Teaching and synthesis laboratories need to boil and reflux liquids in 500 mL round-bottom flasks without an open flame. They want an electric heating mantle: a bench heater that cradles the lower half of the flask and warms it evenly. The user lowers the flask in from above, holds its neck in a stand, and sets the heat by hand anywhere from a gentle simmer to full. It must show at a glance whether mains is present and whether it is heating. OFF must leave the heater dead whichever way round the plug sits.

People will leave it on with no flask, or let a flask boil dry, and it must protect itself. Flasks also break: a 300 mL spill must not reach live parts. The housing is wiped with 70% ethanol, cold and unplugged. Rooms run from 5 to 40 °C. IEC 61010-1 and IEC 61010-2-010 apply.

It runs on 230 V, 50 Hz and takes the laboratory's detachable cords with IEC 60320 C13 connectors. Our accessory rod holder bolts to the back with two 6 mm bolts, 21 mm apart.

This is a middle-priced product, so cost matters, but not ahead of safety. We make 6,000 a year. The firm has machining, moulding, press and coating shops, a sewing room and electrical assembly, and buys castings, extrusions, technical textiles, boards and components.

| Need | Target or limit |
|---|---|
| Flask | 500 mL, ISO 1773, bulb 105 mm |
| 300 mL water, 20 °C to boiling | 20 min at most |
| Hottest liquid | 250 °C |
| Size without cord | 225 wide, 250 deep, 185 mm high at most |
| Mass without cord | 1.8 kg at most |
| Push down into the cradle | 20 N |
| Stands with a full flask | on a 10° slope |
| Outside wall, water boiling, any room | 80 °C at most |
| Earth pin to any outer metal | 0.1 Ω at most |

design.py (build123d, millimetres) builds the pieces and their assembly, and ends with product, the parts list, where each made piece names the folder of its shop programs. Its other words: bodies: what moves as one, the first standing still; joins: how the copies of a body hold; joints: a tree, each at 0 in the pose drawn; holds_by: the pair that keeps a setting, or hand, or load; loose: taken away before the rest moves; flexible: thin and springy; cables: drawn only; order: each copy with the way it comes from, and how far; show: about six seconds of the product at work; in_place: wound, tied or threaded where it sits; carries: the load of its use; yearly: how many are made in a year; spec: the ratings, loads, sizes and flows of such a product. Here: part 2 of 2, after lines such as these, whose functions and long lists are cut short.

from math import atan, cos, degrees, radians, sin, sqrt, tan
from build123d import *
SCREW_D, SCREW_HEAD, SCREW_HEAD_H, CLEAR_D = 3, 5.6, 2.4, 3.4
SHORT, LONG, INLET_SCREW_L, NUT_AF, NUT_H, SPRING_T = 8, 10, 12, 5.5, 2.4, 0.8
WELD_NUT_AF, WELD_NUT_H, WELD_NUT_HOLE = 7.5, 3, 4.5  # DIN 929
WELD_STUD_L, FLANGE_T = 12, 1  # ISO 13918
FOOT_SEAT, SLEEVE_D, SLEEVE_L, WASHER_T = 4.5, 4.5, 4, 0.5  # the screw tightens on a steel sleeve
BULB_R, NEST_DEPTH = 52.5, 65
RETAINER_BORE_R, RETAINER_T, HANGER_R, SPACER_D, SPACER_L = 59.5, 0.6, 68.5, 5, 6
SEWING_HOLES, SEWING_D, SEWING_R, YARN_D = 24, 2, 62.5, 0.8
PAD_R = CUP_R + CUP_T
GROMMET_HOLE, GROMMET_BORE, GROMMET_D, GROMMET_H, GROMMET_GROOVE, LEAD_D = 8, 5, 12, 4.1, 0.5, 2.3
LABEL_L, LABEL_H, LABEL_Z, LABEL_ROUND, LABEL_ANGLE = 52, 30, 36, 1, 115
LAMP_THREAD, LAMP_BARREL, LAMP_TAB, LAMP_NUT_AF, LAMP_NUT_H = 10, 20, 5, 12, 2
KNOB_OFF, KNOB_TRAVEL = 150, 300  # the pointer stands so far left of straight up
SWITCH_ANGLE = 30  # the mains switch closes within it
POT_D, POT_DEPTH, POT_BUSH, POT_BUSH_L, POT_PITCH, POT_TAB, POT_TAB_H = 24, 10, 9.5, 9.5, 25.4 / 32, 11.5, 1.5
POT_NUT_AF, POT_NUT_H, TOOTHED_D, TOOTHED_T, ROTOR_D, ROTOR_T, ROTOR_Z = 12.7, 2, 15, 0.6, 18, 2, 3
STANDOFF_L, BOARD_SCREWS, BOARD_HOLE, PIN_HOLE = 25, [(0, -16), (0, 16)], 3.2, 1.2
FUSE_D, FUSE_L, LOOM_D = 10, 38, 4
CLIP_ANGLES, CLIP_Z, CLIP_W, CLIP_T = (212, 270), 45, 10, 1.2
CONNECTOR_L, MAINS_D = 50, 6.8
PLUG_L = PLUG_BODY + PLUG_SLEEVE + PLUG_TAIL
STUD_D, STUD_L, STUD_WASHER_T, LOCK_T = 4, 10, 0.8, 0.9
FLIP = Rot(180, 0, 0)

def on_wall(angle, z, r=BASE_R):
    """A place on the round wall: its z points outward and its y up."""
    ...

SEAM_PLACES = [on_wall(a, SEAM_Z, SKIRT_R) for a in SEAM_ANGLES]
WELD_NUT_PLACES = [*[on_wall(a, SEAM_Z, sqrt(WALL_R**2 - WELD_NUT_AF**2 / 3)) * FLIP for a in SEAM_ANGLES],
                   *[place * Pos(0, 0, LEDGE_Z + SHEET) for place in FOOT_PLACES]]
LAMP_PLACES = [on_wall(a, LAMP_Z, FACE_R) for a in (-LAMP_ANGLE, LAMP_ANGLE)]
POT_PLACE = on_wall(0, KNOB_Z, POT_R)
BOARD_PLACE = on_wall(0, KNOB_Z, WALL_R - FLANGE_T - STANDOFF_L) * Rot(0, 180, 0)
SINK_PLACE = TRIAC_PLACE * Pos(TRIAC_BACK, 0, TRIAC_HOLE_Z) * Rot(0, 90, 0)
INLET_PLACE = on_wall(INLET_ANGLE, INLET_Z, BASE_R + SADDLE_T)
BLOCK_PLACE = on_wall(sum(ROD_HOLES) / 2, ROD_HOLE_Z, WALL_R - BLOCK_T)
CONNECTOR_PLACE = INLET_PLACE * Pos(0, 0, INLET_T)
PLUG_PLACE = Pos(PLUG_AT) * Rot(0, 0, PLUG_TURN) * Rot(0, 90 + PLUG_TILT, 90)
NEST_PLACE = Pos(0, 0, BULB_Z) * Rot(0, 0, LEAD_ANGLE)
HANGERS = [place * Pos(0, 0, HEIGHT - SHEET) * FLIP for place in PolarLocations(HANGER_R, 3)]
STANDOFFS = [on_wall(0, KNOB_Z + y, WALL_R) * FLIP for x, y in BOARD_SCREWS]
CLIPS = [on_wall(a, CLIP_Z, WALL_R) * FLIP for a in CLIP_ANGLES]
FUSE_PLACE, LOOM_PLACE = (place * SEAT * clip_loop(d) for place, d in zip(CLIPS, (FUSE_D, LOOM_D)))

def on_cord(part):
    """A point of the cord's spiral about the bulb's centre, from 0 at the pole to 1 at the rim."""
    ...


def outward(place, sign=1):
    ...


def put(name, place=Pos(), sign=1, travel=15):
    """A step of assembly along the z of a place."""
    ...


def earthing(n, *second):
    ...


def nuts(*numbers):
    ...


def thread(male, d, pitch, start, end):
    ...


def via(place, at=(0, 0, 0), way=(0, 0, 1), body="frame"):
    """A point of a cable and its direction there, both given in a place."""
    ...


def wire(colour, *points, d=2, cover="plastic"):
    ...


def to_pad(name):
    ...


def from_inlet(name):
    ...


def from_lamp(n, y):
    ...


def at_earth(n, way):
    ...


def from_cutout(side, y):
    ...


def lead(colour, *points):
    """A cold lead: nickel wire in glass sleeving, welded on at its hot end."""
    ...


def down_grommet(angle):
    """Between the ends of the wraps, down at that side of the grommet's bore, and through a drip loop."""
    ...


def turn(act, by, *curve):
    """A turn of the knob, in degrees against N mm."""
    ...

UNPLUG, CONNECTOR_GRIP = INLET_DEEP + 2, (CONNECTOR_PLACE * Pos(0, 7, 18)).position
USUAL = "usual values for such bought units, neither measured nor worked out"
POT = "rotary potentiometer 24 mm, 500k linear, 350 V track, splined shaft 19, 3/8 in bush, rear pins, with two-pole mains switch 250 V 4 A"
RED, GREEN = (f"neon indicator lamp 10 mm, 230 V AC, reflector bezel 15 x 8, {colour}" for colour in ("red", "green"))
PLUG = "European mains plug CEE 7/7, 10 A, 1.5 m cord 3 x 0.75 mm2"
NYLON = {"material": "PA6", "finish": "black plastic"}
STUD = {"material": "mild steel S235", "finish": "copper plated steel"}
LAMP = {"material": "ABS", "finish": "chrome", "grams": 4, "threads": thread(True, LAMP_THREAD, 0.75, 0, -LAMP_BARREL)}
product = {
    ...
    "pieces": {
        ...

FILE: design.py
        "Knob": {"folder": "knob", "material": "ABS", "finish": "#1c1e22 plastic"},
        "Inlet saddle": {"folder": "inlet_saddle", "material": "PA6-GF30", "finish": "black plastic"},
        "Inlet backing": {"folder": "inlet_backing", "material": "PA6-GF30", "finish": "black plastic"},
        "Panel film": {"folder": "panel_film", "material": "PET", "finish": "#0445b5 plastic"},
        "Rating label": {"folder": "rating_label", "material": "PET", "finish": "#c8cad8 plastic"},
        "Control board": {"folder": "control_board", "material": "FR4", "finish": "green plastic"},
        "Heating element": {"bought": "heating cord 3 mm, NiCr coil in silica braid, 230 V 250 W, 800 C", "material": "fabric", "finish": "white fabric", "grams": 50},
        "Lacing": {"bought": f"glass yarn twine {YARN_D} mm", "material": "fabric", "finish": "white fabric", "grams": 0.4, "flexible": True},
        "Thermal cut-out": {"bought": "ceramic bimetal disc thermostat, 350 C, opens when hot, 10 A, flat tabs", "material": "ceramic", "finish": "white ceramic", "grams": 8},
        "Triac": {"bought": "triac BTA16-600SW, 600 V 16 A, TO-220 with insulated tab", "material": "epoxy", "finish": "black plastic", "grams": 2},
        "Heat sink": {"bought": "channel heat sink for TO-220, 13.2 x 9.5 x 19, 24 K/W", "material": "aluminium", "finish": "black anodised aluminium", "grams": 1.8},
        "Fuse holder": {"bought": "closed in-line fuse holder, 250 V, with a 5 x 20 fuse T2A", **NYLON, "grams": 5},
        "Holder clip": {"bought": f"nylon P-clip {FUSE_D} mm, {CLIP_W} wide, M3", **NYLON, "grams": 0.8, "flexible": True},
        "Wire clip": {"bought": f"nylon P-clip {LOOM_D} mm, {CLIP_W} wide, M3", **NYLON, "grams": 0.5, "flexible": True},
        "Grommet": {"bought": f"silicone grommet for an 8 mm hole, 8 x 5, {GROMMET_GROOVE} mm panel", "material": "silicone", "finish": "black rubber", "grams": 0.5, "flexible": True},
        "Potentiometer": {"bought": POT, "material": "zinc steel", "finish": "zinc steel", "grams": 18, "threads": thread(True, POT_BUSH, POT_PITCH, 0, POT_BUSH_L)},
        "Potentiometer shaft": {"bought": POT, "material": "aluminium", "finish": "aluminium", "grams": 2},
        "Mains switch": {"bought": POT, "material": "phenolic", "finish": "black plastic", "grams": 6},
        "Toothed washer": {"bought": f"toothed lock washer 3/8 in, outside {TOOTHED_D}", "material": "spring steel", "finish": "zinc steel", "grams": 0.4},
        "Potentiometer nut": {"bought": "thin panel nut 3/8-32, hexagon 12.7, 2 thick, brass", "material": "brass", "finish": "nickel", "grams": 1.1, "threads": thread(False, POT_BUSH, POT_PITCH, 0, POT_NUT_H)},
        "Standoff": {"bought": f"hexagon standoff M3 x {STANDOFF_L}, tapped through, nylon", **NYLON, "grams": 0.6, "threads": thread(False, SCREW_D, 0.5, 0, STANDOFF_L)},
        "Power lamp": {"bought": RED, **LAMP},
        "Power lamp lens": {"bought": RED, "material": "PC", "finish": "#e8200a plastic", "grams": 0.4},
        "Heat lamp": {"bought": GREEN, **LAMP},
        "Heat lamp lens": {"bought": GREEN, "material": "PC", "finish": "#12b040 plastic", "grams": 0.4},
        "Lamp nut": {"bought": "thin panel nut M10x0.75, hexagon 12, 2 thick, brass", "material": "brass", "finish": "nickel", "grams": 0.8, "threads": thread(False, LAMP_THREAD, 0.75, 0, LAMP_NUT_H)},
        "Inlet": {"bought": "IEC appliance inlet C14, 10 A, screwed, 4.8 mm tabs", "material": "PA6", "finish": "black plastic", "grams": 12},
        "Connector": {"bought": "IEC C13 connector, 10 A, moulded on the mains cord", "material": "PVC", "finish": "#2a2a2c plastic", "grams": 30},
        "Mains plug": {"bought": PLUG, "material": "PVC", "finish": "#2a2a2c plastic", "grams": 133},
        "Plug contacts": {"bought": PLUG, "material": "brass", "finish": "nickel", "grams": 7},
        "Short screw": {"bought": f"ISO7045 M3x{SHORT}", "finish": "nickel"},
        "Long screw": {"bought": f"ISO7045 M3x{LONG}", "finish": "nickel"},
        "Inlet screw": {"bought": f"ISO7045 M3x{INLET_SCREW_L}", "finish": "nickel"},
        "Weld stud": {"bought": f"weld stud M3 x {WELD_STUD_L}, ISO 13918 PT, steel 4.8, copper plated", **STUD, "grams": 0.6, "threads": thread(True, SCREW_D, 0.5, 1.5, WELD_STUD_L)},
        "Spacer": {"bought": f"steel spacer tube, bore 3.2, outside {SPACER_D}, {SPACER_L} long", "material": "mild steel S235", "finish": "zinc steel", "grams": 0.55},
        "Weld nut": {"bought": "hexagon weld nut M3, DIN 929, plain steel", "material": "mild steel S235", "finish": "steel", "grams": 0.8, "threads": thread(False, SCREW_D, 0.5, -0.5, WELD_NUT_H)},
        "Nut": {"bought": "ISO4032 M3"},
        "Spring washer": {"bought": "spring lock washer M3, DIN 127 B, 3.1 x 6.2 x 0.8", "material": "spring steel", "finish": "zinc steel", "grams": 0.1},
        "Foot sleeve": {"bought": f"steel spacer tube, bore 3.2, outside {SLEEVE_D}, {SLEEVE_L} long", "material": "mild steel S235", "finish": "zinc steel", "grams": 0.25},
        "Foot washer": {"bought": "ISO7089 M3"},
        "Earth stud": {"bought": f"weld stud M4 x {STUD_L}, ISO 13918 PT, steel 4.8, copper plated", **STUD, "grams": 0.9, "threads": thread(True, STUD_D, 0.7, 2, STUD_L)},
        "Stud washer": {"bought": "ISO7089 M4"},  # on the stud's bare flange
        "Ring terminal": {"bought": "crimp ring terminal M4, uninsulated, 0.5-1.5 mm2", "material": "copper, tinned", "finish": "tin", "grams": 0.56},
        "Lock washer": {"bought": "spring lock washer M4, DIN 127 B, 4.1 x 7.6 x 0.9", "material": "spring steel", "finish": "zinc steel", "grams": 0.2},
        "Earth nut": {"bought": "ISO4032 M4"},
    },
    "bodies": {"frame": ["Base-1"], "knob": ["Knob-1", "Potentiometer shaft-1"], "connector": ["Connector-1"]},
    "joins": [
        *[[f"Earth stud-{n}", f"{sheet}-1", "weld"] for n, sheet in enumerate(("Base", "Support dish", "Shell", "Bottom plate", "Support dish", "Base"), 1)],
        *[[f"Weld stud-{n}", "Shell-1" if n <= len(HANGERS) else "Base-1", "weld"] for n in range(1, 8)],  # all studs before coating; on the walls with a short gun
        *[[f"Weld nut-{n}", "Base-1", "weld"] for n in range(1, 7)],  # projection welds, before coating
        ["Holder block-1", "Base-1", "weld"],  # spot welds between its bores, before coating; sealed round its edge with silicone after it
        ["Panel film-1", "Base-1", "glue"], ["Rating label-1", "Base-1", "glue"],
        *[[f"{name}-1", "Nest-1", "sew"] for name in ("Heating element", "Thermal cut-out", "Wool cup")],  # with silica yarn
        ["Lacing-1", "Nest-1", "sew"], ["Lacing-1", "Retainer-1", "tie"],
        ["Grommet-1", "Support dish-1", "snap"],
        ["Holder clip-1", "Fuse holder-1", "clamp"],
        ["Control board-1", "Mains switch-1", "solder"], ["Control board-1", "Triac-1", "solder"],
        ["Knob-1", "Potentiometer shaft-1", "press"],
    ],
    "joints": [
        {"name": "heat", "type": "hinge", "on": "frame", "moves": "knob", "at": POT_PLACE.position, "axis": outward(POT_PLACE, -1),
         "range": [0, KNOB_TRAVEL], "holds_by": ["Potentiometer-1", "Potentiometer shaft-1"]},  # its wiper's friction and its stop lugs are inside
        {"name": "unplug", "type": "slide", "on": "frame", "moves": "connector", "at": CONNECTOR_PLACE.position, "axis": outward(INLET_PLACE),
         "range": [0, UNPLUG], "loose": True},
    ],
    "cables": [
        {"d": MAINS_D, "finish": "#2a2a2c rubber", "through": [
            via(CONNECTOR_PLACE, (0, 0, CONNECTOR_L), body="connector"), via(Pos(55, 225, 14), way=(1, 0, -0.2)),
            via(Pos(105, 175, MAINS_D / 2), way=(0, -1, 0)), via(Pos(50, 127, MAINS_D / 2), way=(-1, 0, 0)),
            via(Pos(-50, 127, MAINS_D / 2), way=(-1, 0, 0)), via(PLUG_PLACE, (0, 0, PLUG_L), (0, 0, -1))]},
        wire("brown", from_inlet("live"), via(Pos(-8, 66, 32), way=(-1, 0.3, 0)), via(Pos(-21, 87, 33), way=(-0.6, 1, 0)), via(FUSE_PLACE, (0, 0, -FUSE_L / 2))),
        wire("brown", via(FUSE_PLACE, (0, 0, FUSE_L / 2)), via(LOOM_PLACE, (0, 1, 0)), via(Pos(-50, -42, 32), way=(1, -0.3, 0)), to_pad("live")),
        wire("blue", from_inlet("neutral"), via(Pos(-60, 55, 40), way=(-1, -0.5, 0)), via(LOOM_PLACE, (0, -1, 0)), via(Pos(-48, -38, 35), way=(1, -0.3, 0)), to_pad("neutral")),
        wire("red", from_lamp(0, -2.5), via(Pos(-27, -52, 40), way=(0, 0, -1)), to_pad("red"), d=1.5),
        wire("blue", from_lamp(0, 2.5), via(Pos(-14, -42, 46), way=(1, 0, -0.3)), to_pad("red return"), d=1.5),
        wire("blue", from_lamp(1, -2.5), via(Pos(20, -52, 42), way=(-1, 0, 0)), to_pad("green return"), d=1.5),
        lead("white", from_cutout(1, 0), via(NEST_PLACE, (14, -35, -PAD_R), (-0.4, -1, 0)), *down_grommet(270), via(Pos(38, -38, 35), way=(-1, -0.3, 0)), to_pad("heater")),
        lead("white", from_cutout(-1, 1.5), via(NEST_PLACE, (-12, -12, -59), (0.6, -1, 0.4)), via(NEST_PLACE, on_cord(0), (1, 0, 0))),
        lead("white", via(NEST_PLACE, on_cord(1), (1, 0, 0)), via(NEST_PLACE, (3, -64, -35), (0, -0.2, -1)), *down_grommet(30), via(Pos(34, -33, 35), way=(-1, -0.3, 0)), to_pad("heater return")),
        lead("red", from_cutout(-1, -1.5), via(NEST_PLACE, (-14, -35, -PAD_R), (0.4, -1, 0)), *down_grommet(150),  # feeds the green lamp from behind the cut-out
             via(Pos(36, -48, 46), way=(-1, -1, 0.6)), via(LAMP_PLACES[1], (0, 2.5, -LAMP_BARREL - LAMP_TAB))),
        wire("green", from_inlet("earth"), via(Pos(-2, 58, 38), way=(0, 0, -1)), at_earth(1, -1)),
        wire("green", at_earth(6, 1), via(Pos(28, 45, 55), way=(-0.3, 0.3, 1)), via(Pos(2, 78, 66), way=(-0.3, 0.6, 1)), at_earth(2, -1), cover="rubber"),
        wire("green", at_earth(3, 1), *[via(on_wall(a, z, 94.3), way=way) for a, z, way in ((218, 128, (1, 0, 0)), (240, 126, (1, -0.3, 0)), (254, 104, (0, -1, 0)))],  # between wool and shell
             at_earth(5, -1), cover="rubber"),  # silicone wire, with slack to lift the dish out of the shell
        wire("green", at_earth(7, 1), via(Pos(55, 5, 30), way=(-0.5, -1, 0)), via(Pos(5, 20, 28), way=(0, 1, 0)), via(Pos(10, 48, 26), way=(1, 0.5, 0)), at_earth(4, -1)),  # slack to open the plate
    ],
    "order": [  # studs and weld nuts go on before the coating, and the wires are joined before the plate is closed
        {"put": ["Base-1"]}, *[put(f"Weld nut-{n}", place) for n, place in enumerate(WELD_NUT_PLACES, 1)],
        put("Holder block-1", BLOCK_PLACE, -1),
        *[put(f"Weld stud-{n}", place) for n, place in enumerate((*STANDOFFS, *CLIPS), 4)], *earthing(1), *earthing(6, "Ring terminal-7"),
        put("Panel film-1", POT_PLACE, travel=60), put("Rating label-1", on_wall(LABEL_ANGLE, 0)),
        put("Inlet saddle-1", INLET_PLACE), put("Inlet-1", INLET_PLACE, travel=30), put(["Inlet screw-1", "Inlet screw-2"], INLET_PLACE),
        put("Inlet backing-1", INLET_PLACE, -1, 30), *nuts(1, 2),
        {"group": "fuse", "steps": [{"put": ["Fuse holder-1"]}, put("Holder clip-1", FUSE_PLACE, travel=30)]},
        put("@fuse", CLIPS[0]), put("Wire clip-1", CLIPS[1]), *nuts(6, 7), put(["Standoff-1", "Standoff-2"], BOARD_PLACE),
        {"group": "control", "steps": [{"put": ["Potentiometer-1", "Potentiometer shaft-1", "Mains switch-1"]}, put("Toothed washer-1", POT_PLACE, travel=25)]},
        put("@control", BOARD_PLACE, travel=50), put("Potentiometer nut-1", POT_PLACE, travel=25), put("Knob-1", POT_PLACE, travel=25),
        {"group": "triac", "steps": [{"put": ["Triac-1"]}, put("Heat sink-1", SINK_PLACE), put("Short screw-6", SINK_PLACE, -1), *nuts(8)]},
        {"group": "board", "steps": [{"put": ["Control board-1"]}, put("@triac", BOARD_PLACE)]},
        put("@board", BOARD_PLACE), put(["Short screw-4", "Short screw-5"], BOARD_PLACE, travel=40),
        put(["Power lamp-1", "Power lamp lens-1"], LAMP_PLACES[0], travel=30), put("Lamp nut-1", LAMP_PLACES[0], -1, 30),
        put(["Heat lamp-1", "Heat lamp lens-1"], LAMP_PLACES[1], travel=30), put("Lamp nut-2", LAMP_PLACES[1], -1, 30),
        {"group": "dish", "steps": [{"put": ["Support dish-1"]}, *earthing(2), *earthing(5), put("Grommet-1")]},
        {"group": "nest", "steps": [{"put": ["Nest-1"]}, put("Retainer-1", FLIP, travel=70), {"put": ["Lacing-1"], "in_place": "threaded"},
                                    {"put": ["Heating element-1"], "in_place": "wound"}, put("Thermal cut-out-1", FLIP), put("Wool cup-1", FLIP, travel=80)]},
        {"group": "head", "steps": [  # filled upside down
            {"put": ["Shell-1"]}, *[put([f"{name}-{n}" for n in (1, 2, 3)], FLIP) for name in ("Weld stud", "Spacer")], *earthing(3),
            put("@nest", FLIP, travel=90), *nuts(3, 4, 5),
            {"put": ["Third wrap-1"], "in_place": "wound"},  # bent in over the shell's earth stud
            *[put(name, FLIP, travel=90) for name in ("Inner wrap-1", "Outer wrap-1", "Wool seat-1", "Wool collar-1", "Wool pad-1", "@dish")]]},
        put("@head", travel=30), *[put(f"Short screw-{n}", place) for n, place in enumerate(SEAM_PLACES, 1)],
        {"group": "bottom", "steps": [{"put": ["Bottom plate-1"]}, *earthing(4)]},
        put("@bottom", FLIP, travel=20),
        *[put([f"{name}-{n}" for n in (1, 2, 3)], FLIP, travel=30) for name in ("Foot", "Foot sleeve", "Foot washer", "Long screw")],
        put("Connector-1", INLET_PLACE, travel=20), put(["Mains plug-1", "Plug contacts-1"]),  # these come as one cord set
    ],
    "show": [{"light": True, "seconds": 1}, {"move": {"heat": KNOB_TRAVEL}, "seconds": 2.5}, {"move": {"heat": 0}, "seconds": 2}, {"light": False, "seconds": 0.5}],
    "carries": [{"on": ["Nest-1"], "newtons": 20}],
    "spec": {
        "volts": 230, "watts": 250, "hot": {"Heating element-1": 550}, "grams": 1620, "size": [None, None, 170], "range_c": [5, 40], "meets": ["ethanol"],
        "mates": [["Nest-1", "flask 500"]],
        "acts": [
            {"act": "plug in the cord", "joint": "unplug", "from": UNPLUG, "to": 0, "grip": "Connector-1", "at": CONNECTOR_GRIP, "hold": "Shell-1",
             "by": ["bought spring contacts"], "curve": [[UNPLUG, 0], [13, 1], [12, 12], [10, 10], [9, 32], [7, 24], [0, 26]], "source": USUAL},
            {"act": "lift the flask in or out", "mate": "500 mL round flask", "hold": "Base-1", "by": ["weight"], "curve": [[0, 5], [NEST_DEPTH, 5]], "source": "worked"},
            turn("switch on", ["bought switch detent"], [0, 8], [12, 45], [22, 10], [SWITCH_ANGLE, 10]),
            turn("set the heat", ["bought stop lug"], [SWITCH_ANGLE, 10], [KNOB_TRAVEL - 2, 10], [KNOB_TRAVEL, 60]),
            turn("switch off", ["bought switch detent", "bought stop lug"], [KNOB_TRAVEL, 10], [22, 10], [12, 40], [4, 8], [0, 60]),
            {"act": "pull out the cord", "joint": "unplug", "from": 0, "to": UNPLUG, "grip": "Connector-1", "at": CONNECTOR_GRIP, "hold": "Shell-1",
             "by": ["bought spring contacts"], "curve": [[0, 28], [1, 22], [9, 20], [10, 8], [13, 0], [UNPLUG, 0]], "source": USUAL},
        ],
    },
}
